We want to add a baritone ukulele to the range. It's for guitar players who want something small for the sofa and for travel, so it's tuned D3, G3, B3, E4, like the top four strings of a guitar. Purely acoustic, and the low D still has to sound full in a living room. Plan on 3,000 a year. It should leave the factory at about 80 euros, so watch the wood we waste and the hours of hand work.

It has to take the usual baritone string sets: plain ends, 0.7 to 0.85 mm thick, made for a sounding length of 480 to 540 mm. A heavy set pulls 270 N in all, and it stays at pitch for years. It also has to go into the padded bag we already buy, which is 830 mm long, 280 wide and 100 deep inside. Keep it under 0.9 kg. Homes and rehearsal rooms run from about 40 to 60 % humidity, and it has to live with that.

For the player: at least an octave and a half on every string, with the octave fret at least 20 mm clear of the body so the hand gets there easily. Strings no closer than 9 mm at the nut, because guitar players complain about cramped ukuleles. The neck, fingerboard and frets included, no thicker than 23 mm up to the ninth fret. Strings no more than 3.5 mm above the twelfth fret once everything has settled, and the octave in tune within 5 cents. People tune it with their fingers, no tools, and it stays where they leave it.

## Design

## What the strings ask for

Four strings pull 270 N together, or 67.5 N each, without a break. They run 5 to 10 mm above the wood that holds them, so they bend everything they pull on: the top, the neck joint, the neck and the head. The rest of the job is to stay light and let the top move.

## Setting out nut, body and bridge

- **Scale: 511 mm**, the middle of the sets' range. Pull at pitch goes with length squared, so 480 mm would be 12 % slacker and 540 mm 12 % tighter.
- **Frets: 19.** A twentieth would lie 350 mm from the nut, beyond the ends of the board's 348 mm edges, and the board's point already reaches the soundhole.
- **Saddle: 2.5 mm beyond the scale**, because pressing a string sharpens it. Each millimetre is worth 1731 × (1/256 − 1/512) ≈ 3.4 cents at the octave.
- **Body: 349 mm long**, 254 and 198 mm across the bouts, 65 mm deep at the neck and 75 mm at the tail. It holds about 4.2 litres. With a 73 mm soundhole, the air resonates near 54.6 × √(0.00419 / (0.0042 × 0.065)) ≈ 210 Hz, close to the open G (196 Hz). Flexible walls bring it down somewhat.

| Choice | Taken | Alternative | Why it loses |
|---|---|---|---|
| Neck meets body | at fret 14; octave 28 mm clear | at fret 12 | octave fret lies at the body's edge |
| Top | 2 mm with three fan braces | plain plate | needs 5.3 mm for the same stiffness, about 2.4 times the weight of top and braces |
| String anchor | tied to a glued bridge | tailpiece | an extra part to relieve a glue line at only 0.1 MPa of shear and 0.24 MPa of peel |
| Back and sides | plywood | solid maple | back moves about 254 × 3 × 0.25 % ≈ 2 mm over the humidity range, and costs more |
| Neck wood | three glued blanks, about 0.5 l | one block, 400 × 60 × 60 = 1.44 l | nearly three times the mahogany, with short grain across the head |
| Tuners | 16:1 worm gear | friction pegs | friction alone holds the string, and tuning is coarse |

## A thin top under a rocking bridge

The saddle's crown is 10.4 mm above the top, so the strings rock the bridge with 270 × 10.4 = 2.8 N·m. A 2 mm strip of top 38 mm wide has a second moment of area of 25 mm⁴. With a 5 × 6 mm brace glued on, it has about 460 mm⁴. Three such braces run under the bridge, notched over a 1 mm plate with its grain across the top.

The bridge's glue face is 112 × 25 mm. Shear is 270 / 2800 = 0.1 MPa, and peel at the rear edge is 2800 / 11,700 = 0.24 MPa. Two cross bars, 5 × 10 mm, stiffen the top on either side of the soundhole. A 1 mm patch backs the rosette channel.

## A slim neck without a rod

With its board, the neck is 17 mm thick at fret 1 and 20 mm at fret 9. A truss rod in a 9 mm groove would leave 3.5 mm of wood at fret 1, and it costs money. Without one, the nut lifts by about 2700 × 283² / (2 × 9000 × 16,000) = 0.75 mm, and somewhat under half of that shows at fret 12. Sanding the saddle's foot takes it back out.

At the body the strings pass about 8.5 mm above the top, so they try to open the heel. The lower dowel, 36 mm down, would take 270 × 8.5 / 36 = 64 N if it worked alone.

## Head and tuners

The head leans back 14°, which presses the strings into the nut at a break of 12 to 13°. Its blank runs on under the fingerboard as a scarf of about π/2 × 19.5 × 49 = 1500 mm². Bending at the throat is about 270 × 12 / 520 = 6 MPa, along the grain. Mahogany breaks above 50.

The worm's lead angle is atan(1.57 / (π × 6)) = 4.8°, too shallow for the string to drive it back at ordinary friction.

## Pieces, materials and processes

At 3,000 a year, routers, laser cutting and bending forms pay. Moulds for special parts don't, so the hardware is bought.

| Pieces | Material | Process | What it asks of the shape |
|---|---|---|---|
| Top | spruce | routed | even thickness; outline 8 mm oversize until glued |
| Back | plywood | laser cut, then routed on the body | flat |
| Sides | plywood | cut flat, bent hot | arcs, 63 mm radius at the tightest |
| Bars, fan braces | spruce | routed from boards | one side profile, grain along it |
| Patch, bridge plate | spruce | laser cut | flat |
| Rosette | rosewood | laser cut | flat ring |
| Blocks | mahogany | sawn from a profile; neck block drilled | one section |
| Neck, heel, head | mahogany | glued up, routed as one | no undercuts from behind |
| Head veneer | maple | routed | flat |
| Fingerboard, bridge | rosewood | routed; bridge also drilled | slots open at the board's edges |
| Body binding / purfling | rosewood / ABS | strip, bent hot | plain sections |
| Board binding | rosewood | straight strip; the bass one drilled for side dots | plain section |
| Dots / label | acrylic / card | cut from rod / die-cut | plain round / plain outline |
| Nut, saddle | melamine | milled | plain prisms |

Bought: kerfed linings, fret wire, tuners with bushings and screws, dowels, locating pins and strings. The barbs on the fret wire are 0.8 mm wide and bite into a 0.6 mm slot.

## Order of assembly

1. Inlay the rosette and brace the top and back.
2. Glue the sides to both blocks in a mould, add the linings, level the rim and notch it for the bars.
3. Glue on both plates oversize, then rout the binding ledges round the closed body, so the rim's errors are cut away. Glue in purfling and binding.
4. Glue up the neck, heel and head, carve them as one and veneer the head. Bind and fret the board.
5. Dowel and glue the neck to the body, then glue on the board. Level the frets.
6. Spray, with glue faces masked. Glue the bridge on its two pins.
7. Fit tuners, nut, saddle and strings.

## Check against the brief

| Target | Verdict |
|---|---|
| Bag 830 × 280 × 100 mm | met: 750 × 254 × 86, strings included |
| Under 0.9 kg | to be tested; estimate 0.70 kg |
| String sets, 480 to 540 mm | met: 511 + 2.5 mm; 1.5 mm tie holes |
| 270 N for years | to be tested; the stresses above are low, but creep is not proven |
| Octave and a half | met: 19 frets |
| Octave 20 mm clear | met: 28 mm, though the heel's curve has already begun there and thickens the neck |
| Strings 9 mm apart at the nut | met: 10 mm |
| Neck up to 23 mm | met: 20.8 mm at fret 9, over the fret |
| Strings up to 3.5 mm at fret 12 | to be tested: 2.6 unstrung, about 3.3 with bow and creep |
| Octave within 5 cents | to be tested; the saddle's crown is 1 mm wide, so filing it shifts the octave by about 3 cents in all |
| Finger tuning that holds | to be tested; self-locking by its lead angle |
| Full low D, 40 to 60 % humidity | both to be tested; the air resonance lies well above the low D (147 Hz), and if that note sounds thin, the soundhole must shrink to lower the resonance |
| 80 euros | not costed; wood, bought parts and hours of hand work must be added up before release. Plywood, the three-piece neck, no rod and bought hardware serve it |

Weak spots, of which the first two stay open until tested:

- String height has the least margin, and without a rod only the saddle corrects it.
- The cross bars are glued across the top's grain, so they resist its movement with humidity.
- All nut slots are 1.0 mm wide, loose for the 0.7 mm strings.
- The head veneer's square end leaves a 0.5 mm wedge at the nut.

design.py (build123d, millimetres) builds the pieces and their assembly, and ends with product, the parts list, where each made piece names the folder of its shop programs. Its other words: bodies: what moves as one, the first standing still; joins: how the copies of a body hold; joints: a tree, each at 0 in the pose drawn; holds_by: the pair that keeps a setting, or hand, or load; couples: gears, screws, belts and cables; cables: drawn only; order: each copy with the way it comes from, and how far; show: about six seconds of the product at work; stands: false if it is held, hung or bolted down; yearly: how many are made in a year; spec: the ratings, loads, sizes and flows of such a product.

FILE: design.py
"""Baritone ukulele. Pieces are drawn lying on their backs: x across, y toward the head, z out of the top."""
from functools import cache
from math import atan, copysign, cos, degrees, pi, radians, sin, tan

from build123d import *


# Body
BODY_L = 349
DEPTH_NECK, DEPTH_TAIL = 65, 75  # the back is a flat slope without an arch
# corners (x, y, radius) of half the outline, from the tail to the neck
OUTLINE = [(31, 0, 96), (136, 22, 92), (122, 144, 150), (78, 212, 65), (96, 261, 107), (107, 337, 63), (32, BODY_L, 88)]
PLATE_T, SIDE_T = 2, 2
VENEER_T = 1  # rosette, patch and bridge plate
BINDING_T, BINDING_H, BINDING_R = 1.5, 5, 1
PURFLING_T = 1.5
HOLE_Y, HOLE_D = 240.5, 73
ROSETTE_D, ROSETTE_W = 90, 3.5
LABEL_W, LABEL_H, LABEL_T, LABEL_Y = 76, 50, 0.2, 235
ROSETTE_GLUE, DOT_GLUE = 0.15, 0.05  # glue lines beside the inlays
PLATE_MARGIN, MOULD_PIN_D = 8, 4  # the plates go on oversize, on two pins of the mould, and are routed back with the ledge
PIN_D, PIN_L, PIN_HOLE_D = 1.5, 4, 1.55  # ISO 2338 pins keep bridge and board in place on the wet glue

# Inside the body
LINING_T, LINING_H = 5, 10  # stock kerfed strip
KERF_W, KERF_PITCH, KERF_WEB = 1, 5, 0.6
NECK_BLOCK, TAIL_BLOCK = (48, 25, 6), (40, 12, 5)  # width, thickness, chamfer
BAR_Y = {"Upper bar": 290, "Waist bar": 191, "Lower bar": 100}
TOP_BARS = ["Upper bar", "Waist bar"]  # the back has all three
BRACE_W, BAR_H, BAR_END_H, TIP_L, SCALLOP_L = 5, 10, 3, 7, 35
NOTCH_W, NOTCH_DEEP = BRACE_W + 1, BAR_END_H  # cut in the linings of the glued rim
FAN_AHEAD, FAN_BEHIND = 76, 96  # from the bridge nearly to the waist bar and the tail block
FAN_H, FAN_END_H = 6, 2.5
FAN_PITCH, FAN_SPLAY, FAN_NOTCH_R = 38, 8, 2
BRIDGE_PLATE_L, BRIDGE_PLATE_W = 150, 30
PATCH_W, PATCH_H, PATCH_HOLE_D = 110, 92, 75
DOWEL_D, DOWEL_L, DOWEL_DEPTHS = 8, 30, (12, 36)  # standard fluted dowels
FLUTES, FLUTE_R = 16, 0.4
SEAM_HOLE_D, BLOCK_HOLE_DEEP, HEEL_HOLE_DEEP = 9, 16, 14  # for the dowels

# Fingerboard; on it and on the neck y counts from the joint of neck and body
SCALE, FRETS, BODY_FRET = 511, 19, 14
NUT_Y = SCALE * (1 - 2 ** (-BODY_FRET / 12))
NUT_W, BOARD_END_W, BOARD_L, BOARD_T = 38, 51, 348, 4.5
POINT_L, POINT_R, POINT_SAG = 8.5, 10, 0.8
BOARD_BINDING_T, BOARD_CHAMFER = 1.5, 0.4
FRET_W, FRET_H, FRET_BEVEL = 1.8, 0.8, 30
TANG_W, TANG_H = 0.55, 1.5  # stock fret wire
BARB_W, BARB_L, BARB_H, BARB_PITCH = 0.8, 2, 0.6, 3  # they bite 0.1 into each wall of the slot
SLOT_W, SLOT_DEEP = 0.6, 1.8  # the standard sawn slot for such wire
DOT_FRETS, DOT_D, DOT_T, SIDE_DOT_D = (5, 7, 10, 12), 4, 1.5, 1.6
NUT_T, NUT_H, NUT_R = 4, 6.4, 2
NUT_SLOT_W, NUT_SLOT_Z, NUT_SLOT_FALL = 1, BOARD_T + FRET_H + 0.15, 10

# Neck: a plank with a scarfed head and a stacked heel, glued up and then carved as one
PLANK_T = 20
NECK_T1, NECK_T9 = 17, 20  # with the board, at frets 1 and 9
C_SHAPE = (0.55, 0.55)  # how full a section is at its flanks and at its spine
HEEL_DEEP, HEEL_L = DEPTH_NECK - BINDING_H, 56
# guide sections of the heel: y, depth before its end is cut flat, fullness
HEEL, HEEL_LEAD = [(0, 75, 0.1, 0.14), (24, 67, 0.1, 0.12), (14, 42, 0.1, 0.08)], 46
# guide sections where the neck flares into the head: past the nut, half width, depth, fullness
THROAT = [(7, 19.5, 12, 0.55, 0.55), (16, 28, 17, 0.72, 0.72), (24, 49, 32, 0.75, 0.75)]

# Head; on it y counts along its face from the back of the nut
HEAD_Y, HEAD_TILT, HEAD_T, HEAD_VENEER_T = NUT_Y + NUT_T, 14, 12, 2
SHOULDER, HEAD_CORNER, HEAD_PEAK = (26, 20), (30, 111), (16.5, 117)
SHOULDER_R, CORNER_SAG, CREST_SAG = 8, 0.7, 3.2
POSTS = [(-17, 40), (-18, 78), (18, 78), (17, 40)]  # from the D string to the E string
POST_HOLE_D, PILOT_D, PILOT_DEEP = 8, 1.4, 8.5  # for the tuners' push-in bushings and 2 mm screws

# Bridge; its origin is the middle of its glue face
BRIDGE_L, BRIDGE_W, BRIDGE_H = 112, 25, 7
COMPENSATION, SADDLE_Y = 2.5, 7
BRIDGE_Y = BODY_L + NUT_Y - SCALE - COMPENSATION - SADDLE_Y
WING_H, WING_EDGE_H, WING_TIP_H, WING_BEVEL_L, COVE_R = 3.2, 1.5, 1, 6.5, 4
TIE_L, TIE_W, TIE_HOLE_D, TIE_HOLE_Z = 60, 10, 1.5, 4.4
GROOVE_W, GROOVE_Z, MOUND_CHAMFER, TIE_CHAMFER = 6, 3.4, 1.5, 0.4
SADDLE_L, SADDLE_T, SADDLE_FOOT, SADDLE_TOP, SADDLE_R = 62, 3, 2.5, 10.4, 1
SADDLE_TIGHT, SADDLE_END_PLAY = 0.03, 0.1  # a push fit, from which fingers pull it to be sanded to height
BRIDGE_PIN_X = 25  # under the saddle

# Strings D, G, B, E
GAUGES = (0.85, 0.7, 0.85, 0.7)
NUT_PITCH, BRIDGE_PITCH = 10, 15
STRING_PULL = 270  # newtons, all four of a heavy set at pitch

# Bought open-geared tuner; its origin is the post's axis on the back of the head
POST_D, POST_TOP, POST_EYE, POST_WAIST_D = 6, 24, 20, 4.6
BUSHING_D, BUSHING_H, BUSHING_DEEP = 10.5, 1.5, 7
PLAY = 0.05  # beside each running face
SHAFT_D, BUTTON_FROM, BUTTON_AT, BUTTON_D, BUTTON_T = 4, 17, 25.5, 16, 8.5
TEETH, MODULE, WORM_D, WORM_L, WORM_Y, WORM_Z, WHEEL_T = 16, 0.5, 7, 11, 7, -5, 2.4
BASE_W, BASE_T, SCREW_Y = 14, 1.2, (-9, 14)
SCREW_D, SCREW_L = 2, 8

# Frames
UPRIGHT = Rot(90, 0, 0)
BACK_SLOPE = degrees(atan((DEPTH_TAIL - DEPTH_NECK) / BODY_L))
BACK_SHIFT = 0.15  # centres the leaning back on the sides
ON_TOP = Location()
ON_BACK = Pos(0, BACK_SHIFT, -DEPTH_TAIL) * Rot(BACK_SLOPE, 0, 0) * Rot(0, 180, 0)
ON_NECK = Pos(0, BODY_L)
ON_BRIDGE = Pos(0, BRIDGE_Y)
HEAD = Pos(0, HEAD_Y) * Rot(-HEAD_TILT, 0, 0)
SCARF = Plane(HEAD).offset(-HEAD_T)  # the head's back runs on under the fingerboard
TAPER = (BOARD_END_W - NUT_W) / 2 / BOARD_L
WING_R = ((BRIDGE_W / 2) ** 2 + (WING_H - WING_EDGE_H) ** 2) / (2 * (WING_H - WING_EDGE_H))
ON_BASE = (Align.CENTER, Align.CENTER, Align.MIN)
HANGING = (Align.CENTER, Align.CENTER, Align.MAX)


def fret_y(n):
    return NUT_Y - SCALE * (1 - 2 ** (-n / 12))


def half_width(y):
    return NUT_W / 2 + (NUT_Y - y) * TAPER


def neck_depth(y):
    return NECK_T1 - BOARD_T + (NECK_T9 - NECK_T1) * (fret_y(1) - y) / (fret_y(1) - fret_y(9))


def string_x(pitch):
    return [(k - 1.5) * pitch for k in range(len(GAUGES))]


DOT_Y = [(fret_y(n - 1) + fret_y(n)) / 2 for n in DOT_FRETS]
BOARD_PINS = [(0, DOT_Y[0]), (0, DOT_Y[-1])]  # under the first and the last dot
BRIDGE_PINS = [(way * BRIDGE_PIN_X, SADDLE_Y) for way in (-1, 1)]
PILOTS = [(x, y + screw) for x, y in POSTS for screw in SCREW_Y]


@cache
def rim(inset):
    """The right half of the body's outline, so far inside it, from the tail to the neck."""
    corners = [Vector(0, 0), *(Vector(x, y) for x, y, _ in OUTLINE), Vector(0, BODY_L)]
    inward = [Vector(0, 0, 1).cross(b - a).normalized() for a, b in zip(corners, corners[1:])]
    moved = [corner + (m + n) * inset / (1 + m.dot(n)) for corner, m, n in zip(corners[1:], inward, inward[1:])]
    radii = [r - inset * copysign(1, m.cross(n).Z) for (_, _, r), m, n in zip(OUTLINE, inward, inward[1:])]
    with BuildLine(mode=Mode.PRIVATE) as line:
        FilletPolyline((0, inset), *moved, (0, BODY_L - inset), radius=radii)
    return line.wire()


def back_plane(inside, y=0):
    """Parallel to the back and so far inside it, for a piece whose origin is y from the tail."""
    return Plane(Pos(0, -y) * ON_BACK).offset(-inside)


def plate_outline(inset):
    with BuildSketch(mode=Mode.PRIVATE) as outline:
        with BuildLine():
            add(rim(inset))
            mirror(about=Plane.YZ)
        make_face()
    return outline.sketch


def band(outer, inner):
    """The right half of what lies between two insets of the outline."""
    with BuildSketch(mode=Mode.PRIVATE) as strip:
        with BuildLine():
            add([rim(outer), rim(inner)])
            Line((0, outer), (0, inner))
            Line((0, BODY_L - outer), (0, BODY_L - inner))
        make_face()
    return strip.sketch


def make_plate():
    """As it is once the ledge for purfling and binding is routed round the closed body."""
    with BuildPart() as plate:
        with BuildSketch():
            add(plate_outline(BINDING_T + PURFLING_T))
        extrude(amount=-PLATE_T)
    return plate.part


def make_back():
    return make_plate()


def make_top():
    with BuildPart() as top:  # two quartersawn, book-matched halves drawn as one
        add(make_plate())
        with BuildSketch(), Locations((0, HOLE_Y)):  # rosette channel
            Circle(ROSETTE_D / 2 + ROSETTE_GLUE)
            Circle(ROSETTE_D / 2 - ROSETTE_W - ROSETTE_GLUE, mode=Mode.SUBTRACT)
        extrude(amount=-VENEER_T, mode=Mode.SUBTRACT)
        with Locations((0, HOLE_Y)):
            Hole(HOLE_D / 2)
        with Locations(ON_BRIDGE), Locations(*BRIDGE_PINS):
            Hole(PIN_HOLE_D / 2)
    return top.part


def make_rosette():
    with BuildPart() as rosette:
        Cylinder(ROSETTE_D / 2, VENEER_T, align=HANGING)
        Hole(ROSETTE_D / 2 - ROSETTE_W)
    return rosette.part


def make_soundhole_patch():
    with BuildPart() as patch:
        Box(PATCH_W, PATCH_H, VENEER_T, align=HANGING)
        Hole(PATCH_HOLE_D / 2)
    return patch.part


def make_bridge_plate():
    with BuildPart() as plate:
        with BuildSketch():
            SlotOverall(BRIDGE_PLATE_L, BRIDGE_PLATE_W)
        extrude(amount=-VENEER_T)
    return plate.part


def make_label():
    with BuildPart() as label:
        Box(LABEL_W, LABEL_H, LABEL_T, align=HANGING)
    return label.part


def scalloped(length, height, end):
    """A brace's side view, its glue face on y = 0."""
    with BuildSketch() as profile:
        with BuildLine():
            Polyline((0, 0), (length / 2, 0), (length / 2, end), (length / 2 - TIP_L, end))
            TangentArc((length / 2 - TIP_L, end), (length / 2 - SCALLOP_L, height), tangent=(-1, 0))
            Line((length / 2 - SCALLOP_L, height), (0, height))
            mirror(about=Plane.YZ)
        make_face()
    return profile.sketch


def make_bar(name):
    """Its ends lie in the linings' notches and stop just short of the sides."""
    lines = [Axis((0, BAR_Y[name] + way * BRACE_W / 2, 0), (1, 0, 0)) for way in (-1, 1)]
    reach = min(p.X for line in lines for e in rim(SIDE_T).edges() for p in e.find_intersection_points(line))
    with BuildPart() as bar:
        with BuildSketch():
            add(scalloped(int(2 * reach - 0.5), BAR_H, BAR_END_H))
        extrude(amount=BRACE_W / 2, both=True)
    return bar.part


def make_fan_brace():
    """Its origin lies under the middle of the bridge."""
    with BuildPart() as fan:
        with BuildSketch():
            with Locations(((FAN_AHEAD - FAN_BEHIND) / 2, 0)):
                add(scalloped(FAN_AHEAD + FAN_BEHIND, FAN_H, FAN_END_H))
            with Locations((0, VENEER_T - FAN_NOTCH_R)):  # notch over the bridge plate
                SlotCenterToCenter(BRIDGE_PLATE_W + 2, 2 * FAN_NOTCH_R, mode=Mode.SUBTRACT)
        extrude(amount=BRACE_W / 2, both=True)
    return fan.part


def make_side(hand):
    """hand: 1 for the treble side, -1 for the bass side. It reaches from plate to plate, flush with linings and blocks."""
    with BuildPart() as side:
        with BuildSketch(Plane.XY.offset(-PLATE_T)):
            add(band(0, SIDE_T))
        extrude(amount=-DEPTH_TAIL)
        split(bisect_by=back_plane(PLATE_T), keep=Keep.BOTTOM)
        for plate in (ON_TOP, ON_BACK):  # the bindings' ledges; what they leave of the side is backed by the lining
            with BuildSketch(Plane(plate)):
                add(plate_outline(-SIDE_T))
                add(plate_outline(BINDING_T), mode=Mode.SUBTRACT)
            extrude(amount=-BINDING_H, mode=Mode.SUBTRACT)
        with BuildSketch(Plane.XZ.offset(-BODY_L)), Locations(*[(0, -deep) for deep in DOWEL_DEPTHS]):
            Circle(SEAM_HOLE_D / 2)  # the neck's dowels pass through the seam
        extrude(amount=SIDE_T, mode=Mode.SUBTRACT)
        if hand < 0:
            mirror(about=Plane.YZ, mode=Mode.REPLACE)
    return side.part


def make_binding(hand):
    """hand: 1 on the right and -1 on the left, seen from outside its plate. Only the outer corner is round."""
    with BuildPart() as binding:
        with BuildSketch():
            add(band(0, BINDING_T))
        extrude(amount=-BINDING_H)
        fillet([e for e in binding.edges() if rim(0).distance_to(e @ 0.5) < 0.01], BINDING_R)
        if hand < 0:
            mirror(about=Plane.YZ, mode=Mode.REPLACE)
    return binding.part


def make_purfling():
    with BuildPart() as purfling:
        with BuildSketch():
            add(band(BINDING_T, BINDING_T + PURFLING_T))
        extrude(amount=PLATE_T / 2, both=True)
    return purfling.part


def make_lining(hand, plate, bars):
    """Kerfed strip as it lies along a side, from block to block; hand as for the side."""
    web = rim(SIDE_T + KERF_WEB)
    kerfs = [k * KERF_PITCH / web.length for k in range(1, int(web.length / KERF_PITCH))]
    with BuildPart() as lining:
        with BuildSketch():
            add(band(SIDE_T, SIDE_T + LINING_T))
            with Locations(*[Plane(web @ t, x_dir=web % t) for t in kerfs]):
                Rectangle(KERF_W, LINING_T, align=(Align.CENTER, Align.MIN), mode=Mode.SUBTRACT)
            for y, (width, _, _) in ((0, TAIL_BLOCK), (BODY_L, NECK_BLOCK)):
                with Locations((0, y)):
                    Rectangle(width, width, mode=Mode.SUBTRACT)
        extrude(amount=-DEPTH_TAIL)
        split(bisect_by=Plane(plate).offset(-PLATE_T), keep=Keep.BOTTOM)
        split(bisect_by=Plane(plate).offset(-PLATE_T - LINING_H), keep=Keep.TOP)
        with Locations(*[plate * Pos(0, BAR_Y[name], -PLATE_T) for name in bars]):  # notches for the bars' ends
            Box(BODY_L, NOTCH_W, 2 * NOTCH_DEEP, mode=Mode.SUBTRACT)
        if hand < 0:
            mirror(about=Plane.YZ, mode=Mode.REPLACE)
    return lining.part


def block_section(size, way):
    """Flat against the sides on y = 0, chamfered toward the inside of the body."""
    w, t, c = size
    return [(way * x, way * y) for x, y in [(-w / 2, 0), (w / 2, 0), (w / 2, t - c), (w / 2 - c, t), (c - w / 2, t), (-w / 2, t - c)]]


def make_tail_block():
    with BuildPart() as block:
        with BuildSketch(Plane.XY.offset(-PLATE_T)):
            Polygon(*block_section(TAIL_BLOCK, 1), align=None)
        extrude(amount=-DEPTH_TAIL)
        split(bisect_by=back_plane(PLATE_T, SIDE_T), keep=Keep.BOTTOM)
    return block.part


def make_neck_block():
    with BuildPart() as block:
        with BuildSketch(Plane.XY.offset(-PLATE_T)):
            Polygon(*block_section(NECK_BLOCK, -1), align=None)
        extrude(amount=-DEPTH_TAIL)
        split(bisect_by=back_plane(PLATE_T, BODY_L - SIDE_T), keep=Keep.BOTTOM)
        with BuildSketch(Plane.XZ), Locations(*[(0, -deep) for deep in DOWEL_DEPTHS]):
            Circle(DOWEL_D / 2)
        extrude(amount=BLOCK_HOLE_DEEP, mode=Mode.SUBTRACT)
    return block.part


def make_dowel():
    with BuildPart() as dowel:
        Cylinder(DOWEL_D / 2, DOWEL_L)
        chamfer(dowel.edges().filter_by(GeomType.CIRCLE), 1)
        with PolarLocations(DOWEL_D / 2, FLUTES, start_angle=180 / FLUTES):  # the flutes carry the glue
            Cylinder(FLUTE_R, DOWEL_L, mode=Mode.SUBTRACT)
    return dowel.part


def make_locating_pin():
    with BuildPart() as pin:
        Cylinder(PIN_D / 2, PIN_L, align=ON_BASE)
        chamfer(pin.edges().filter_by(GeomType.CIRCLE), PIN_D / 10)
    return pin.part


def neck_loft(sections):
    """Runs from the first section to the last and leans toward those between; each is flat under the board and round behind."""
    right = [[(half, y, 0), (half, y, -flank * depth), (spine * half, y, -depth), (0, y, -depth)] for y, half, depth, flank, spine in sections]
    left = [[(-x, y, z) for x, y, z in row] for row in right]
    faces = [Face.make_bezier_surface(net) for net in (right, left, [[a[0], b[0]] for a, b in zip(right, left)])]
    ends = [Face(Wire([Edge.make_bezier(*right[k]), Edge.make_bezier(*left[k]), Edge.make_line(right[k][0], left[k][0])])) for k in (0, -1)]
    return Solid(Shell(faces + ends))


def neck_lofts():
    """Heel, shaft and throat."""
    lead, start, end = [(y, half_width(y), neck_depth(y), *C_SHAPE) for y in (HEEL_L - HEEL_LEAD, HEEL_L, HEAD_Y)]
    heel = [(y, half_width(y), *shape) for y, *shape in HEEL]
    throat = [(HEAD_Y + past, *shape) for past, *shape in THROAT]
    return neck_loft([*heel, lead, start]), neck_loft([start, end]), neck_loft([end, *throat])


def head_outline():
    with BuildSketch(mode=Mode.PRIVATE) as outline:
        with BuildLine():
            Line((0, 0), (half_width(HEAD_Y), 0))
            TangentArc((half_width(HEAD_Y), 0), SHOULDER, tangent=(0, 1))
            Line(SHOULDER, HEAD_CORNER)
            SagittaArc(HEAD_CORNER, HEAD_PEAK, CORNER_SAG)
            TangentArc((0, HEAD_PEAK[1] - CREST_SAG), HEAD_PEAK, tangent=(1, 0))
            mirror(about=Plane.YZ)
        make_face()
        fillet([v for v in outline.vertices() if abs(v.Y - SHOULDER[1]) < 0.1], SHOULDER_R)
    return outline.sketch


def make_neck():
    heel, shaft, _ = neck_lofts()
    with BuildPart() as neck:
        add([heel, shaft])
        split(bisect_by=Plane.XY.offset(-PLANK_T))
        split(bisect_by=SCARF, keep=Keep.BOTTOM)
        with Locations(*BOARD_PINS):
            Hole(PIN_HOLE_D / 2, PIN_L / 2)
        with Locations(Location((0, 0, -DOWEL_DEPTHS[0]), (90, 0, 0))):
            Hole(DOWEL_D / 2, HEEL_HOLE_DEEP)
    return neck.part


def make_heel():
    with BuildPart() as heel:  # glued under the plank face to face, with its grain along the neck
        add(neck_lofts()[0])
        split(bisect_by=Plane.XY.offset(-PLANK_T), keep=Keep.BOTTOM)
        split(bisect_by=Plane.XY.offset(-HEEL_DEEP))
        with Locations(Location((0, 0, -DOWEL_DEPTHS[1]), (90, 0, 0))):
            Hole(DOWEL_D / 2, HEEL_HOLE_DEEP)
    return heel.part


def make_head():
    """Its grain runs along its face and on past the nut, into the tongue that lies on the neck's scarf."""
    _, shaft, throat = [HEAD.inverse() * loft for loft in neck_lofts()]
    with BuildPart() as head:
        with BuildSketch():
            add(head_outline())
        extrude(amount=-HEAD_T)
        with BuildPart(mode=Mode.INTERSECT):  # the throat rounds the head's root
            add(throat)
            with Locations(HEAD.inverse() * Pos(0, HEAD_Y + THROAT[-1][0])):
                Box(HEAD_PEAK[1], HEAD_PEAK[1], HEAD_PEAK[1], align=(Align.CENTER, Align.MIN, Align.CENTER))
        add(shaft.split(Plane.XY.offset(-HEAD_T)))
        with Locations(*POSTS):
            Hole(POST_HOLE_D / 2)
        with BuildSketch(Plane.XY.offset(-HEAD_T)), Locations(*PILOTS):
            Circle(PILOT_D / 2)
        extrude(amount=PILOT_DEEP, mode=Mode.SUBTRACT)
    return head.part


def make_head_veneer():
    with BuildPart() as veneer:  # the clamping caul's pegs line its holes up with the head's
        with BuildSketch():
            add(head_outline())
        extrude(amount=HEAD_VENEER_T)
        with Locations(*POSTS):
            Hole(POST_HOLE_D / 2)
    return veneer.part


def make_fingerboard():
    end = NUT_Y - BOARD_L
    nut_corner, end_corner = [(half_width(y) - BOARD_BINDING_T, y) for y in (NUT_Y, end)]
    with BuildPart() as board:
        with BuildSketch() as outline:
            with BuildLine():
                Polyline((0, NUT_Y), nut_corner, end_corner)
                SagittaArc((0, end - POINT_L), end_corner, POINT_SAG)
                mirror(about=Plane.YZ)
            make_face()
            fillet(outline.vertices().sort_by(Axis.Y)[0], POINT_R)
        extrude(amount=BOARD_T)
        with Locations(*[(0, fret_y(n), BOARD_T) for n in range(1, FRETS + 1)]):
            Box(BOARD_END_W, SLOT_W, SLOT_DEEP, align=HANGING, mode=Mode.SUBTRACT)
        with Locations(*[(0, y, BOARD_T) for y in DOT_Y]):
            Hole(DOT_D / 2, DOT_T)
        with Locations(*BOARD_PINS):
            Hole(PIN_HOLE_D / 2)
    return board.part


def board_binding_section(hand):
    """Its outer corner is broken for the hand."""
    with BuildSketch(mode=Mode.PRIVATE) as section:
        Rectangle(BOARD_BINDING_T, BOARD_T, align=(Align.CENTER, Align.MIN))
        chamfer(section.vertices().sort_by(lambda v: hand * v.X + v.Y)[-1], BOARD_CHAMFER)
    return section.sketch


def make_board_binding(hand, dots=()):
    """It runs from the nut, at y = 0, along the board's edge; the one on the bass side carries the side dots."""
    with BuildPart() as binding:
        with BuildSketch(Plane.XZ):
            add(board_binding_section(hand))
        extrude(amount=BOARD_L)
        for y in dots:
            with Locations(Location((0, y - NUT_Y, BOARD_T / 2), (0, 90, 0))):
                Hole(SIDE_DOT_D / 2)
    return binding.part


def make_dot(hole_d, thick):
    with BuildPart() as dot:  # imitation pearl
        Cylinder(hole_d / 2 - DOT_GLUE, thick)
    return dot.part


def fret_length(n):
    return round(2 * (half_width(fret_y(n)) - BOARD_CHAMFER), 1)

def make_fret(n):
    """Nipped from the coil with its tang short of the board's binding, pressed in until its crown seats, and filed flush with the board's edges."""
    length = fret_length(n)
    with BuildPart() as fret:
        with BuildSketch(Plane.YZ):
            with BuildLine():
                SagittaArc((-FRET_W / 2, 0), (FRET_W / 2, 0), FRET_H)
                Line((-FRET_W / 2, 0), (FRET_W / 2, 0))
            make_face()
            Rectangle(TANG_W, TANG_H, align=(Align.CENTER, Align.MAX))
        extrude(amount=length / 2, both=True)
        with BuildSketch(Plane.XZ):
            Trapezoid(length, FRET_H + 1, 90 - FRET_BEVEL, align=(Align.CENTER, Align.MIN))
            Rectangle(length - 2 * BOARD_BINDING_T, TANG_H + 1, align=(Align.CENTER, Align.MAX))
        extrude(amount=FRET_W, both=True, mode=Mode.INTERSECT)
        with BuildSketch(Plane.XY.offset(-TANG_H / 3)), GridLocations(BARB_PITCH, 0, int(length / BARB_PITCH) - 1, 1):  # barbs
            Polygon((-BARB_L / 2, 0), (0, -BARB_W / 2), (BARB_L / 2, 0), (0, BARB_W / 2), align=None)
        extrude(amount=-BARB_H)
    return fret.part


def make_nut():
    with BuildPart() as nut:
        Box(NUT_W, NUT_T, NUT_H, align=(Align.CENTER, Align.MIN, Align.MIN))
        fillet(nut.edges().filter_by(Axis.X).group_by(Axis.Z)[-1].sort_by(Axis.Y)[-1], NUT_R)
        with BuildSketch(Plane(Pos(Z=NUT_SLOT_Z) * Rot(90 - NUT_SLOT_FALL, 0, 0))):  # slots fall toward the head
            with Locations(*[(x, NUT_H / 2) for x in string_x(NUT_PITCH)]):
                SlotOverall(NUT_H, NUT_SLOT_W, rotation=90)
        extrude(amount=2 * NUT_T, both=True, mode=Mode.SUBTRACT)
    return nut.part


def make_bridge():
    edge, tie, tip = BRIDGE_W / 2, TIE_W - BRIDGE_W / 2, BRIDGE_L / 2
    with BuildPart() as bridge:
        with BuildSketch(Plane.YZ) as section:  # tie block, groove and saddle mound
            Polygon((-edge, 0), (edge, 0), (edge, BRIDGE_H - MOUND_CHAMFER), (edge - MOUND_CHAMFER, BRIDGE_H), (tie + GROOVE_W, BRIDGE_H),
                    (tie + GROOVE_W, GROOVE_Z), (tie, GROOVE_Z), (tie, BRIDGE_H), (-edge, BRIDGE_H), align=None)
            chamfer([v for v in section.vertices().group_by(Axis.Y)[-1] if v.X <= tie], TIE_CHAMFER)  # spares the strings
        extrude(amount=tip)
        with BuildSketch(Plane.XZ) as wing:  # arched wing, coved into the middle
            with Locations((TIE_L / 2, WING_H)):
                Rectangle(tip, BRIDGE_W, align=Align.MIN)
            fillet(wing.vertices().group_by(Axis.X)[0].sort_by(Axis.Y)[0], COVE_R)
        revolve(axis=Axis((0, 0, WING_H - WING_R), (1, 0, 0)), mode=Mode.SUBTRACT)
        with BuildSketch(Plane.XZ):
            Polygon((tip, WING_TIP_H), (tip, WING_H), (tip - WING_BEVEL_L, WING_H), align=None)
        extrude(amount=edge, both=True, mode=Mode.SUBTRACT)
        mirror(about=Plane.YZ)
        with BuildSketch(Plane.XY.offset(SADDLE_FOOT)), Locations((0, SADDLE_Y)):
            SlotOverall(SADDLE_L, SADDLE_T)
        extrude(amount=BRIDGE_H, mode=Mode.SUBTRACT)
        with Locations(*BRIDGE_PINS):
            Hole(PIN_HOLE_D / 2)
        with BuildSketch(Plane.XZ.offset(edge)), Locations(*[(x, TIE_HOLE_Z) for x in string_x(BRIDGE_PITCH)]):
            Circle(TIE_HOLE_D / 2)
        extrude(amount=-TIE_W, mode=Mode.SUBTRACT)
    return bridge.part


def make_saddle():
    with BuildPart() as saddle:
        with BuildSketch():
            SlotOverall(SADDLE_L - 2 * SADDLE_END_PLAY, SADDLE_T + SADDLE_TIGHT)
        extrude(amount=SADDLE_TOP - SADDLE_FOOT)
        fillet(saddle.edges().group_by(Axis.Z)[-1], SADDLE_R)
    return saddle.part


def make_tuner_base():
    with BuildPart() as base:
        with BuildSketch(), Locations((0, sum(SCREW_Y) / 2)):
            SlotOverall(SCREW_Y[1] - SCREW_Y[0] + 9, BASE_W, rotation=90)
        extrude(amount=-BASE_T)
        with BuildSketch(Plane.YZ.offset(WORM_L / 2 + PLAY), Plane.YZ.offset(-BASE_W / 2)):  # the worm's two lugs
            with Locations((WORM_Y, WORM_Z)):
                Circle(3.2)
                Rectangle(6.4, -WORM_Z, align=(Align.CENTER, Align.MIN))
                Circle(SHAFT_D / 2 + PLAY, mode=Mode.SUBTRACT)
        extrude(amount=(BASE_W - WORM_L) / 2 - PLAY)
        Hole(POST_D / 2 - 0.5 + PLAY)
        with Locations(*[Location((0, y, -BASE_T), (180, 0, 0)) for y in SCREW_Y]):
            CounterSinkHole(SCREW_D / 2 + 0.1, SCREW_D, counter_sink_angle=90)
    return base.part


def make_tuner_post():
    r, foot = POST_D / 2, WORM_Z - WHEEL_T / 2
    with BuildPart() as post:
        with BuildSketch(Plane.XZ):
            with BuildLine():  # waisted for the string, and headed by the wheel's screw
                Polyline((r, POST_EYE - 3.5), (r, PLAY), (r - 0.5, PLAY), (r - 0.5, foot), (r, foot), (r - 0.5, foot - 1.2), (0, foot - 1.2), (0, POST_TOP))
                TangentArc((0, POST_TOP), (r, POST_EYE + 2), tangent=(1, 0))
                SagittaArc((r, POST_EYE - 3.5), (r, POST_EYE + 2), r - POST_WAIST_D / 2)
            make_face()
        revolve(axis=Axis.Z)
        with Locations(Location((0, 0, POST_EYE), (90, 0, 0))):
            Hole(0.9)
    return post.part


def make_tuner_wheel():
    r = TEETH * MODULE / 2
    flank = [(r - 1.3 * MODULE, 0.28), (r, 0.29), (r + MODULE, 0.08)]
    with BuildPart() as wheel:
        with BuildSketch(Plane.XY.offset(WORM_Z - WHEEL_T / 2)):
            Circle(r - 1.25 * MODULE)
            with PolarLocations(0, TEETH):
                Polygon(*[(x, -y) for x, y in flank], *flank[::-1], align=None)
        extrude(amount=WHEEL_T)
        with Locations((0, 0, WORM_Z)):
            Cylinder(r - 1.5 * MODULE, -WORM_Z - BASE_T - PLAY, align=ON_BASE)  # hub
        Hole(POST_D / 2 - 0.5)
    return wheel.part


def make_tuner_worm():
    """Along z, with a single right-hand thread."""
    lead, r = pi * MODULE, WORM_D / 2
    root, slant = r - 2.25 * MODULE, tan(radians(20))
    wide, narrow = lead / 4 + (MODULE + 0.1) * slant, lead / 4 - 1.25 * MODULE * slant
    with BuildPart() as groove:
        with BuildSketch(Plane.XZ):
            Polygon((root, -narrow), (r + 0.1, -wide), (r + 0.1, wide), (root, narrow), align=None)
        sweep(path=Helix(lead, lead, r, mode=Mode.PRIVATE), is_frenet=True)
    with BuildPart() as worm:
        Cylinder(r, WORM_L, rotation=(0, 0, 45))
        for turn in range(-3, 3):
            add(Pos(Z=turn * lead) * groove.part, mode=Mode.SUBTRACT)
        with Locations((0, 0, -BASE_W / 2 - 0.5)):
            Cylinder(SHAFT_D / 2, BASE_W / 2 + 0.5 + BUTTON_AT, align=ON_BASE)
    return worm.part


def make_tuner_button():
    with BuildPart() as button:
        with BuildSketch(Plane.XZ), Locations((0, BUTTON_AT)):
            Ellipse(BUTTON_T / 2, BUTTON_D / 2)
            Rectangle(BUTTON_T, BUTTON_D, align=(Align.CENTER, Align.MAX), mode=Mode.SUBTRACT)
        revolve(axis=Axis((0, 0, BUTTON_AT), (1, 0, 0)))
        with Locations((0, 0, BUTTON_FROM)):
            Cone(SHAFT_D / 2 + 0.3, SHAFT_D / 2 + 1.2, 3.2, align=ON_BASE)  # collar
            Cylinder(SHAFT_D / 2, BUTTON_AT - BUTTON_FROM, align=ON_BASE, mode=Mode.SUBTRACT)
    return button.part


def make_tuner_bushing():
    with BuildPart() as bushing:
        Cylinder(BUSHING_D / 2, BUSHING_H, align=ON_BASE)
        fillet(bushing.edges().group_by(Axis.Z)[-1], BUSHING_H - 0.2)
        Cylinder(POST_HOLE_D / 2 + 0.04, BUSHING_DEEP, align=HANGING)  # its knurl, 8.3 across, is drawn smooth as it lies bedded
        Hole(POST_D / 2 + PLAY)
    return bushing.part


def make_tuner_screw():
    r = SCREW_D / 2
    with BuildPart() as screw:  # without its thread and cross recess
        with BuildSketch(Plane.XZ):
            Polygon((0, 0), (0, -SCREW_L), (0.1, -SCREW_L), (r, -0.7 * SCREW_L), (r, -r), (2 * r, 0), align=None)
        revolve(axis=Axis.Z)
    return screw.part


TOP, BACK, NECK, BRIDGE = [UPRIGHT * frame for frame in (ON_TOP, ON_BACK, ON_NECK, ON_BRIDGE)]
TUNERS = [NECK * HEAD * Pos(x, y, -HEAD_T) for x, y in POSTS]
HANDS = [1 if x > 0 else -1 for x, _ in POSTS]
WORMS = [tuner * Pos(0, WORM_Y, WORM_Z) * Rot(0, 90 * hand, 0) for tuner, hand in zip(TUNERS, HANDS)]


def at(frame, *point):
    return list((frame * Pos(*point)).position)


def along(frame, *way):
    return list(Vector(at(frame, *way)) - frame.position)


def string(k):
    """Tied round the tie block, over saddle and nut, and wound up its post into the eye."""
    r, bridge_x, nut_x = GAUGES[k] / 2, string_x(BRIDGE_PITCH)[k], string_x(NUT_PITCH)[k]
    back, front, top = -BRIDGE_W / 2, TIE_W - BRIDGE_W / 2, BRIDGE_H + r
    knot = [(1.5, back - r, top - 2), (0.8, back + 0.5, top + 0.1), (-0.8, back + 3, top), (0.8, back + 6, top), (1, front, top + 0.1),
            (0, front + 2, TIE_HOLE_Z + 0.7), (-1, front, top + 0.1), (0, back + 7, top + 2 * r), (0.4, back + 4.5, top + r), (-0.2, back + 0.3, top + 0.1),
            (0, back - r - 0.2, top - 1.8), (0, back + 0.3, TIE_HOLE_Z), (0, front - 0.3, TIE_HOLE_Z), (0, front + 1, TIE_HOLE_Z + 0.9)]
    points = [at(BRIDGE, bridge_x + x, y, z) for x, y, z in knot]
    points += [at(BRIDGE, bridge_x, SADDLE_Y + y, SADDLE_TOP + r + z) for y, z in ((-1.6, -0.25), (0, 0))]
    points += [at(NECK, nut_x, NUT_Y + y, NUT_SLOT_Z + r - y * tan(radians(NUT_SLOT_FALL))) for y in (0, NUT_T)]
    coil = POST_WAIST_D / 2 + r + 0.2
    turns = [at(TUNERS[k], -HANDS[k] * coil * cos(q * pi / 2), coil * sin(q * pi / 2), POST_EYE - (9 - q) * 0.25) for q in range(8)]
    points = [Vector(p) for p in points + turns + [at(TUNERS[k], 0, y, POST_EYE) for y in (-2, 4)]]
    runs = [b - a for a, b in zip(points, points[1:])]
    ways = [runs[0], *(a + b for a, b in zip(runs, runs[1:])), runs[-1]]
    bodies = ["instrument"] * (len(points) - 9) + [f"post {k + 1}"] * 9
    return {"d": GAUGES[k], "finish": "nickel" if k < 2 else "#f6f1e4 plastic", "through": [[b, list(p), list(w.normalized())] for b, p, w in zip(bodies, points, ways)]}


if __name__ == "__main__":
    UNDER, ON_EDGE, DOWN = Pos(Z=-PLATE_T), Rot(-90, 0, 0), Rot(0, 180, 0)
    EDGES = {hand: NECK * Pos(hand * (NUT_W - BOARD_BINDING_T) / 2, NUT_Y) * Rot(0, 0, hand * degrees(atan(TAPER))) for hand in (-1, 1)}
    bars = {name: make_bar(name) for name in BAR_Y}
    binding, left_binding, purfling = make_binding(1), make_binding(-1), make_purfling()
    fan, dowel, pin = make_fan_brace(), make_dowel(), make_locating_pin()
    dot, side_dot = make_dot(DOT_D, DOT_T), make_dot(SIDE_DOT_D, BOARD_BINDING_T)
    base, post, wheel, worm = make_tuner_base(), make_tuner_post(), make_tuner_wheel(), make_tuner_worm()
    button, bushing, screw = make_tuner_button(), make_tuner_bushing(), make_tuner_screw()

    def fret(n):
        return NECK * Pos(0, fret_y(n), BOARD_T) * make_fret(n)

    def bar(name, *plates):
        return [plate * UNDER * Pos(0, BAR_Y[name]) * ON_EDGE * bars[name] for plate in plates]

    assembly = Compound(children=[
        TOP * make_top(),  # Top-1
        TOP * Pos(0, HOLE_Y) * make_rosette(),  # Rosette-1
        TOP * UNDER * Pos(0, HOLE_Y) * make_soundhole_patch(),  # Soundhole patch-1
        BRIDGE * UNDER * make_bridge_plate(),  # Bridge plate-1
        *[BRIDGE * UNDER * Pos(k * FAN_PITCH, 0) * Rot(0, 0, 90 + k * FAN_SPLAY) * ON_EDGE * fan for k in (-1, 0, 1)],  # Fan brace
        *bar("Upper bar", TOP, BACK),  # Upper bar
        *bar("Waist bar", TOP, BACK),  # Waist bar
        *bar("Lower bar", BACK),  # Lower bar
        BACK * make_back(),  # Back-1
        BACK * UNDER * Pos(0, LABEL_Y) * make_label(),  # Label-1
        TOP * make_side(-1),  # Bass side-1
        TOP * make_side(1),  # Treble side-1
        TOP * Pos(0, SIDE_T) * make_tail_block(),  # Tail block-1
        NECK * Pos(0, -SIDE_T) * make_neck_block(),  # Neck block-1
        TOP * make_lining(-1, ON_TOP, TOP_BARS),  # Top bass lining-1
        TOP * make_lining(1, ON_TOP, TOP_BARS),  # Top treble lining-1
        TOP * make_lining(-1, ON_BACK, BAR_Y),  # Back bass lining-1
        TOP * make_lining(1, ON_BACK, BAR_Y),  # Back treble lining-1
        *[plate * Pos(Z=-PLATE_T / 2) * flip * purfling for plate in (TOP, BACK) for flip in (Location(), DOWN)],  # Purfling
        *[plate * binding for plate in (TOP, BACK)],  # Binding
        *[plate * left_binding for plate in (TOP, BACK)],  # Left binding
        *[NECK * Pos(0, -SIDE_T, -deep) * ON_EDGE * dowel for deep in DOWEL_DEPTHS],  # Dowel
        NECK * make_neck(),  # Neck-1
        NECK * make_heel(),  # Heel-1
        NECK * HEAD * make_head(),  # Head-1
        *[frame * Pos(x, y, -PIN_L / 2) * pin for frame, pins in ((NECK, BOARD_PINS), (BRIDGE, BRIDGE_PINS)) for x, y in pins],  # Locating pin
        NECK * HEAD * make_head_veneer(),  # Head veneer-1
        NECK * make_fingerboard(),  # Fingerboard-1
        EDGES[-1] * make_board_binding(-1, DOT_Y),  # Bass board binding-1
        EDGES[1] * make_board_binding(1),  # Treble board binding-1
        *[NECK * Pos(0, y, BOARD_T - DOT_T / 2) * dot for y in DOT_Y],  # Dot
        *[EDGES[-1] * Pos(0, y - NUT_Y, BOARD_T / 2) * Rot(0, 90, 0) * side_dot for y in DOT_Y],  # Side dot
        fret(1),  # Fret 1-1
        fret(2),  # Fret 2-1
        fret(3),  # Fret 3-1
        fret(4),  # Fret 4-1
        fret(5),  # Fret 5-1
        fret(6),  # Fret 6-1
        fret(7),  # Fret 7-1
        fret(8),  # Fret 8-1
        fret(9),  # Fret 9-1
        fret(10),  # Fret 10-1
        fret(11),  # Fret 11-1
        fret(12),  # Fret 12-1
        fret(13),  # Fret 13-1
        fret(14),  # Fret 14-1
        fret(15),  # Fret 15-1
        fret(16),  # Fret 16-1
        fret(17),  # Fret 17-1
        fret(18),  # Fret 18-1
        fret(19),  # Fret 19-1
        NECK * Pos(0, NUT_Y) * make_nut(),  # Nut-1
        BRIDGE * make_bridge(),  # Bridge-1
        BRIDGE * Pos(0, SADDLE_Y, SADDLE_FOOT) * make_saddle(),  # Saddle-1
        *[tuner * base for tuner in TUNERS],  # Tuner base
        *[tuner * post for tuner in TUNERS],  # Tuner post
        *[tuner * wheel for tuner in TUNERS],  # Tuner wheel
        *[place * Rot(0, 0, -90) * worm for place in WORMS],  # Tuner worm
        *[place * button for place in WORMS],  # Tuner button
        *[tuner * Pos(Z=HEAD_T + HEAD_VENEER_T) * bushing for tuner in TUNERS],  # Tuner bushing
        *[tuner * Pos(0, y, -BASE_T) * DOWN * screw for tuner in TUNERS for y in SCREW_Y],  # Tuner screw
    ])


def made(name, material, finish=None):
    return {name: {"folder": name.lower().replace(" ", "_"), "material": material, "finish": finish or material}}


def copies(name, count):
    return [f"{name}-{k}" for k in range(1, count + 1)]


def glued(piece, *others):
    return [[piece, other, "glue"] for other in others]


def put(names, way, travel=30):
    return {"put": [names] if isinstance(names, str) else names, "from": way, "travel": travel}


SPRUCE, MAPLE, MAHOGANY = "#fdd09c spruce", "#dc9c4e maple", "#b4652e mahogany"
PADAUK, ROSEWOOD = "#962c14 rosewood", "#573628 rosewood"
BONE, PEARL = "#f5ecd8 plastic", "#e6dcd2 plastic"
TUNER = "ukulele tuning machine 16:1, open worm gear, 6 mm post"
TUNER_PARTS = {"base": ("steel", "nickel", 5), "post": ("steel", "chrome", 6), "wheel": ("brass", "brass", 1), "worm": ("steel", "chrome", 4), "button": ("ABS", "black plastic", 1)}
FRET_COPIES = [f"Fret {n}-1" for n in range(1, FRETS + 1)]
TOP_LININGS, BACK_LININGS = ["Top treble lining-1", "Top bass lining-1"], ["Back bass lining-1", "Back treble lining-1"]
SIDES, BLOCKS = ["Treble side-1", "Bass side-1"], ["Neck block-1", "Tail block-1"]
BINDINGS = ["Binding-1", "Left binding-1", "Binding-2", "Left binding-2"]
PINS = copies("Locating pin", 4)
BOARD_BINDINGS = ["Bass board binding-1", "Treble board binding-1"]
FRONT, BEHIND, ABOVE, LEFT, RIGHT = [0, -1, 0], [0, 1, 0], [0, 0, 1], [-1, 0, 0], [1, 0, 0]
OFF_BACK, OFF_HEAD, BEHIND_HEAD = along(BACK, 0, 0, 1), along(TUNERS[0], 0, 0, 1), along(TUNERS[0], 0, 0, -1)
NUMBERS = range(1, len(POSTS) + 1)

product = {
    "name": "Baritone ukulele",
    "yearly": 3000,
    "pieces": {
        **made("Top", "spruce", SPRUCE), **made("Rosette", "rosewood", PADAUK),
        **made("Soundhole patch", "spruce"), **made("Bridge plate", "spruce"), **made("Fan brace", "spruce"),
        **made("Upper bar", "spruce"), **made("Waist bar", "spruce"), **made("Lower bar", "spruce"),
        **made("Back", "plywood", MAPLE), **made("Label", "card", "white paper"),
        **made("Bass side", "plywood", MAPLE), **made("Treble side", "plywood", MAPLE),
        **made("Tail block", "mahogany"), **made("Neck block", "mahogany"),
        **made("Purfling", "ABS", "black plastic"), **made("Binding", "rosewood", PADAUK), **made("Left binding", "rosewood", PADAUK),
        **made("Neck", "mahogany", MAHOGANY), **made("Heel", "mahogany", MAHOGANY), **made("Head", "mahogany", MAHOGANY),
        **made("Head veneer", "maple", MAPLE), **made("Fingerboard", "rosewood", ROSEWOOD),
        **made("Bass board binding", "rosewood", PADAUK), **made("Treble board binding", "rosewood", PADAUK),
        **made("Dot", "acrylic", PEARL), **made("Side dot", "acrylic", PEARL),
        **made("Nut", "melamine", BONE), **made("Bridge", "rosewood", ROSEWOOD), **made("Saddle", "melamine", BONE),
        **{f"{plate} {side} lining": {"bought": f"kerfed lining {LINING_T} x {LINING_H}, mahogany, by the length", "material": "mahogany", "finish": "mahogany", "grams": 10}
           for plate in ("Top", "Back") for side in ("bass", "treble")},
        **{f"Fret {n}": {"bought": f"fret wire {FRET_W} x {FRET_H}, barbed tang for a {SLOT_W} slot, {fret_length(n)} off the coil", "material": "nickel silver", "finish": "nickel silver", "grams": 0.7}
           for n in range(1, FRETS + 1)},
        "Locating pin": {"bought": f"ISO2338 {PIN_D}x{PIN_L}"},
        "Dowel": {"bought": "wood dowel 8 x 30, beech, fluted", "material": "beech", "finish": "beech", "grams": 1},
        **{f"Tuner {part}": {"bought": TUNER, "material": material, "finish": finish, "grams": grams} for part, (material, finish, grams) in TUNER_PARTS.items()},
        "Tuner bushing": {"bought": "push-in tuner bushing 8 x 6, knurled", "material": "brass", "finish": "chrome", "grams": 2},
        "Tuner screw": {"bought": f"WOOD {SCREW_D}x{SCREW_L}", "material": "steel", "finish": "nickel"},
    },
    "bodies": {
        "instrument": ["Top-1"],
        **{f"button {k}": [f"Tuner worm-{k}", f"Tuner button-{k}"] for k in NUMBERS},
        **{f"post {k}": [f"Tuner post-{k}", f"Tuner wheel-{k}"] for k in NUMBERS},
    },
    "joins": [
        *glued("Top-1", "Rosette-1", "Soundhole patch-1", "Bridge plate-1", *copies("Fan brace", 3), "Upper bar-1", "Waist bar-1"),
        *glued("Top-1", *TOP_LININGS, *BLOCKS, "Purfling-1", "Purfling-2", "Bridge-1", "Fingerboard-1"),
        *glued("Back-1", "Upper bar-2", "Waist bar-2", "Lower bar-1", "Label-1", *BACK_LININGS, *BLOCKS, "Purfling-3", "Purfling-4"),
        *glued("Treble side-1", *BLOCKS, "Top treble lining-1", "Back treble lining-1", "Binding-1", "Left binding-2"),
        *glued("Bass side-1", *BLOCKS, "Top bass lining-1", "Back bass lining-1", "Left binding-1", "Binding-2"),
        *[join for lining in TOP_LININGS for join in glued(lining, "Upper bar-1", "Waist bar-1")],
        *[join for lining in BACK_LININGS for join in glued(lining, "Upper bar-2", "Waist bar-2", "Lower bar-1")],
        *glued("Bridge plate-1", *copies("Fan brace", 3)),
        *[[a, b, "glue"] for a, b in zip(BINDINGS, copies("Purfling", 4))],
        *glued("Neck block-1", *copies("Dowel", 2)),
        *glued("Neck-1", "Heel-1", "Head-1", "Dowel-1", *SIDES, "Fingerboard-1", *BOARD_BINDINGS, *PINS[:2]),
        *glued("Heel-1", "Dowel-2", *SIDES),
        *glued("Head-1", "Head veneer-1", "Fingerboard-1", *BOARD_BINDINGS, "Nut-1"),
        *glued("Fingerboard-1", *BOARD_BINDINGS, *copies("Dot", 4), *PINS[:2], "Nut-1"),
        *[join for pin in PINS[2:] for join in glued(pin, "Top-1", "Bridge-1")],
        *glued("Bass board binding-1", *copies("Side dot", 4)),
        *glued("Fingerboard-1", *FRET_COPIES),  # pressed in over a bead of glue: the barbs hold them down, and the glue fills the slot
        ["Saddle-1", "Bridge-1", "press"],
        *[[bushing, "Head-1", "press"] for bushing in copies("Tuner bushing", 4)],
    ],
    "joints": [
        *[{"name": f"tune {k}", "type": "hinge", "on": "instrument", "moves": f"button {k}", "at": at(worm, 0, 0, 0), "axis": along(worm, 0, 0, 1)}
          for k, worm in zip(NUMBERS, WORMS)],
        *[{"name": f"wind {k}", "type": "hinge", "on": "instrument", "moves": f"post {k}", "at": at(tuner, 0, 0, 0), "axis": OFF_HEAD,
           "holds_by": [f"Tuner wheel-{k}", f"Tuner worm-{k}"]} for k, tuner in zip(NUMBERS, TUNERS)],
    ],
    "couples": [{"follows": f"wind {k}", "drive": f"tune {k}", "ratio": hand / TEETH, "between": [f"Tuner wheel-{k}", f"Tuner worm-{k}"]}
                for k, hand in zip(NUMBERS, HANDS)],
    "cables": [string(k) for k in range(len(GAUGES))],

    "order": [
        {"group": "top", "steps": [
            {"put": ["Top-1"]}, put("Rosette-1", FRONT), put(["Soundhole patch-1", "Bridge plate-1"], BEHIND),
            put(["Upper bar-1", "Waist bar-1", *copies("Fan brace", 3)], BEHIND)]},
        {"group": "back", "steps": [{"put": ["Back-1"]}, put(["Upper bar-2", "Waist bar-2", "Lower bar-1", "Label-1"], FRONT)]},
        {"group": "neck", "steps": [
            {"put": ["Neck-1"]}, put("Heel-1", BEHIND), put("Head-1", OFF_HEAD, 50),  # glued as blanks, then carved
            put("Head veneer-1", OFF_HEAD, 50), put(PINS[:2], FRONT)]},
        {"group": "board", "steps": [
            {"put": ["Fingerboard-1"]}, put(BOARD_BINDINGS[0], LEFT), put(BOARD_BINDINGS[1], RIGHT),
            put(copies("Dot", 4), FRONT), put(copies("Side dot", 4), LEFT), put(FRET_COPIES, FRONT)]},
        {"put": ["Bass side-1"]}, put("Treble side-1", RIGHT), put(BLOCKS, FRONT, 90),  # a mould holds these while the glue sets
        put(TOP_LININGS, FRONT), put(BACK_LININGS, BEHIND),  # flush with the sides' edges; the rim is then levelled and notched for the bars
        put("@top", FRONT), put("@back", OFF_BACK),  # oversize; the ledges are then routed round the closed body
        *[put(strip, way) for strips in (copies("Purfling", 4), BINDINGS) for strip, way in zip(strips, (FRONT, FRONT, OFF_BACK, OFF_BACK))],
        put(copies("Dowel", 2), ABOVE), put("@neck", ABOVE), put("@board", FRONT),  # the frets are then levelled and crowned
        put(PINS[2:], FRONT), put("Bridge-1", FRONT),
        put(copies("Tuner bushing", 4), OFF_HEAD, 50),
        *[put([f"Tuner {part}-{k}" for part in TUNER_PARTS], BEHIND_HEAD, 70) for k in NUMBERS],
        put(copies("Tuner screw", 8), BEHIND_HEAD, 50), put(["Nut-1", "Saddle-1"], FRONT),  # the strings go on last
    ],
    "show": [{"move": {f"tune {k}": -720}, "seconds": 1.5} for k in NUMBERS],
    "stands": False,
    "spec": {
        "size": [254, None, 750],
        "loads": [{"on": "Bridge-1", "newtons": STRING_PULL, "way": ABOVE, "at": at(BRIDGE, 0, SADDLE_Y, SADDLE_TOP)},
                  *[{"on": f"Tuner post-{k}", "newtons": STRING_PULL / len(POSTS), "way": along(tuner, 0, -1, 0), "at": at(tuner, 0, 0, POST_EYE)}
                    for k, tuner in zip(NUMBERS, TUNERS)]],
        "work": [{"drive": f"tune {k}", "by": "finger", "out": f"wind {k}", "travel": 360 / TEETH, "newtons": STRING_PULL / len(POSTS) * POST_D / 2} for k in NUMBERS],
    },
}
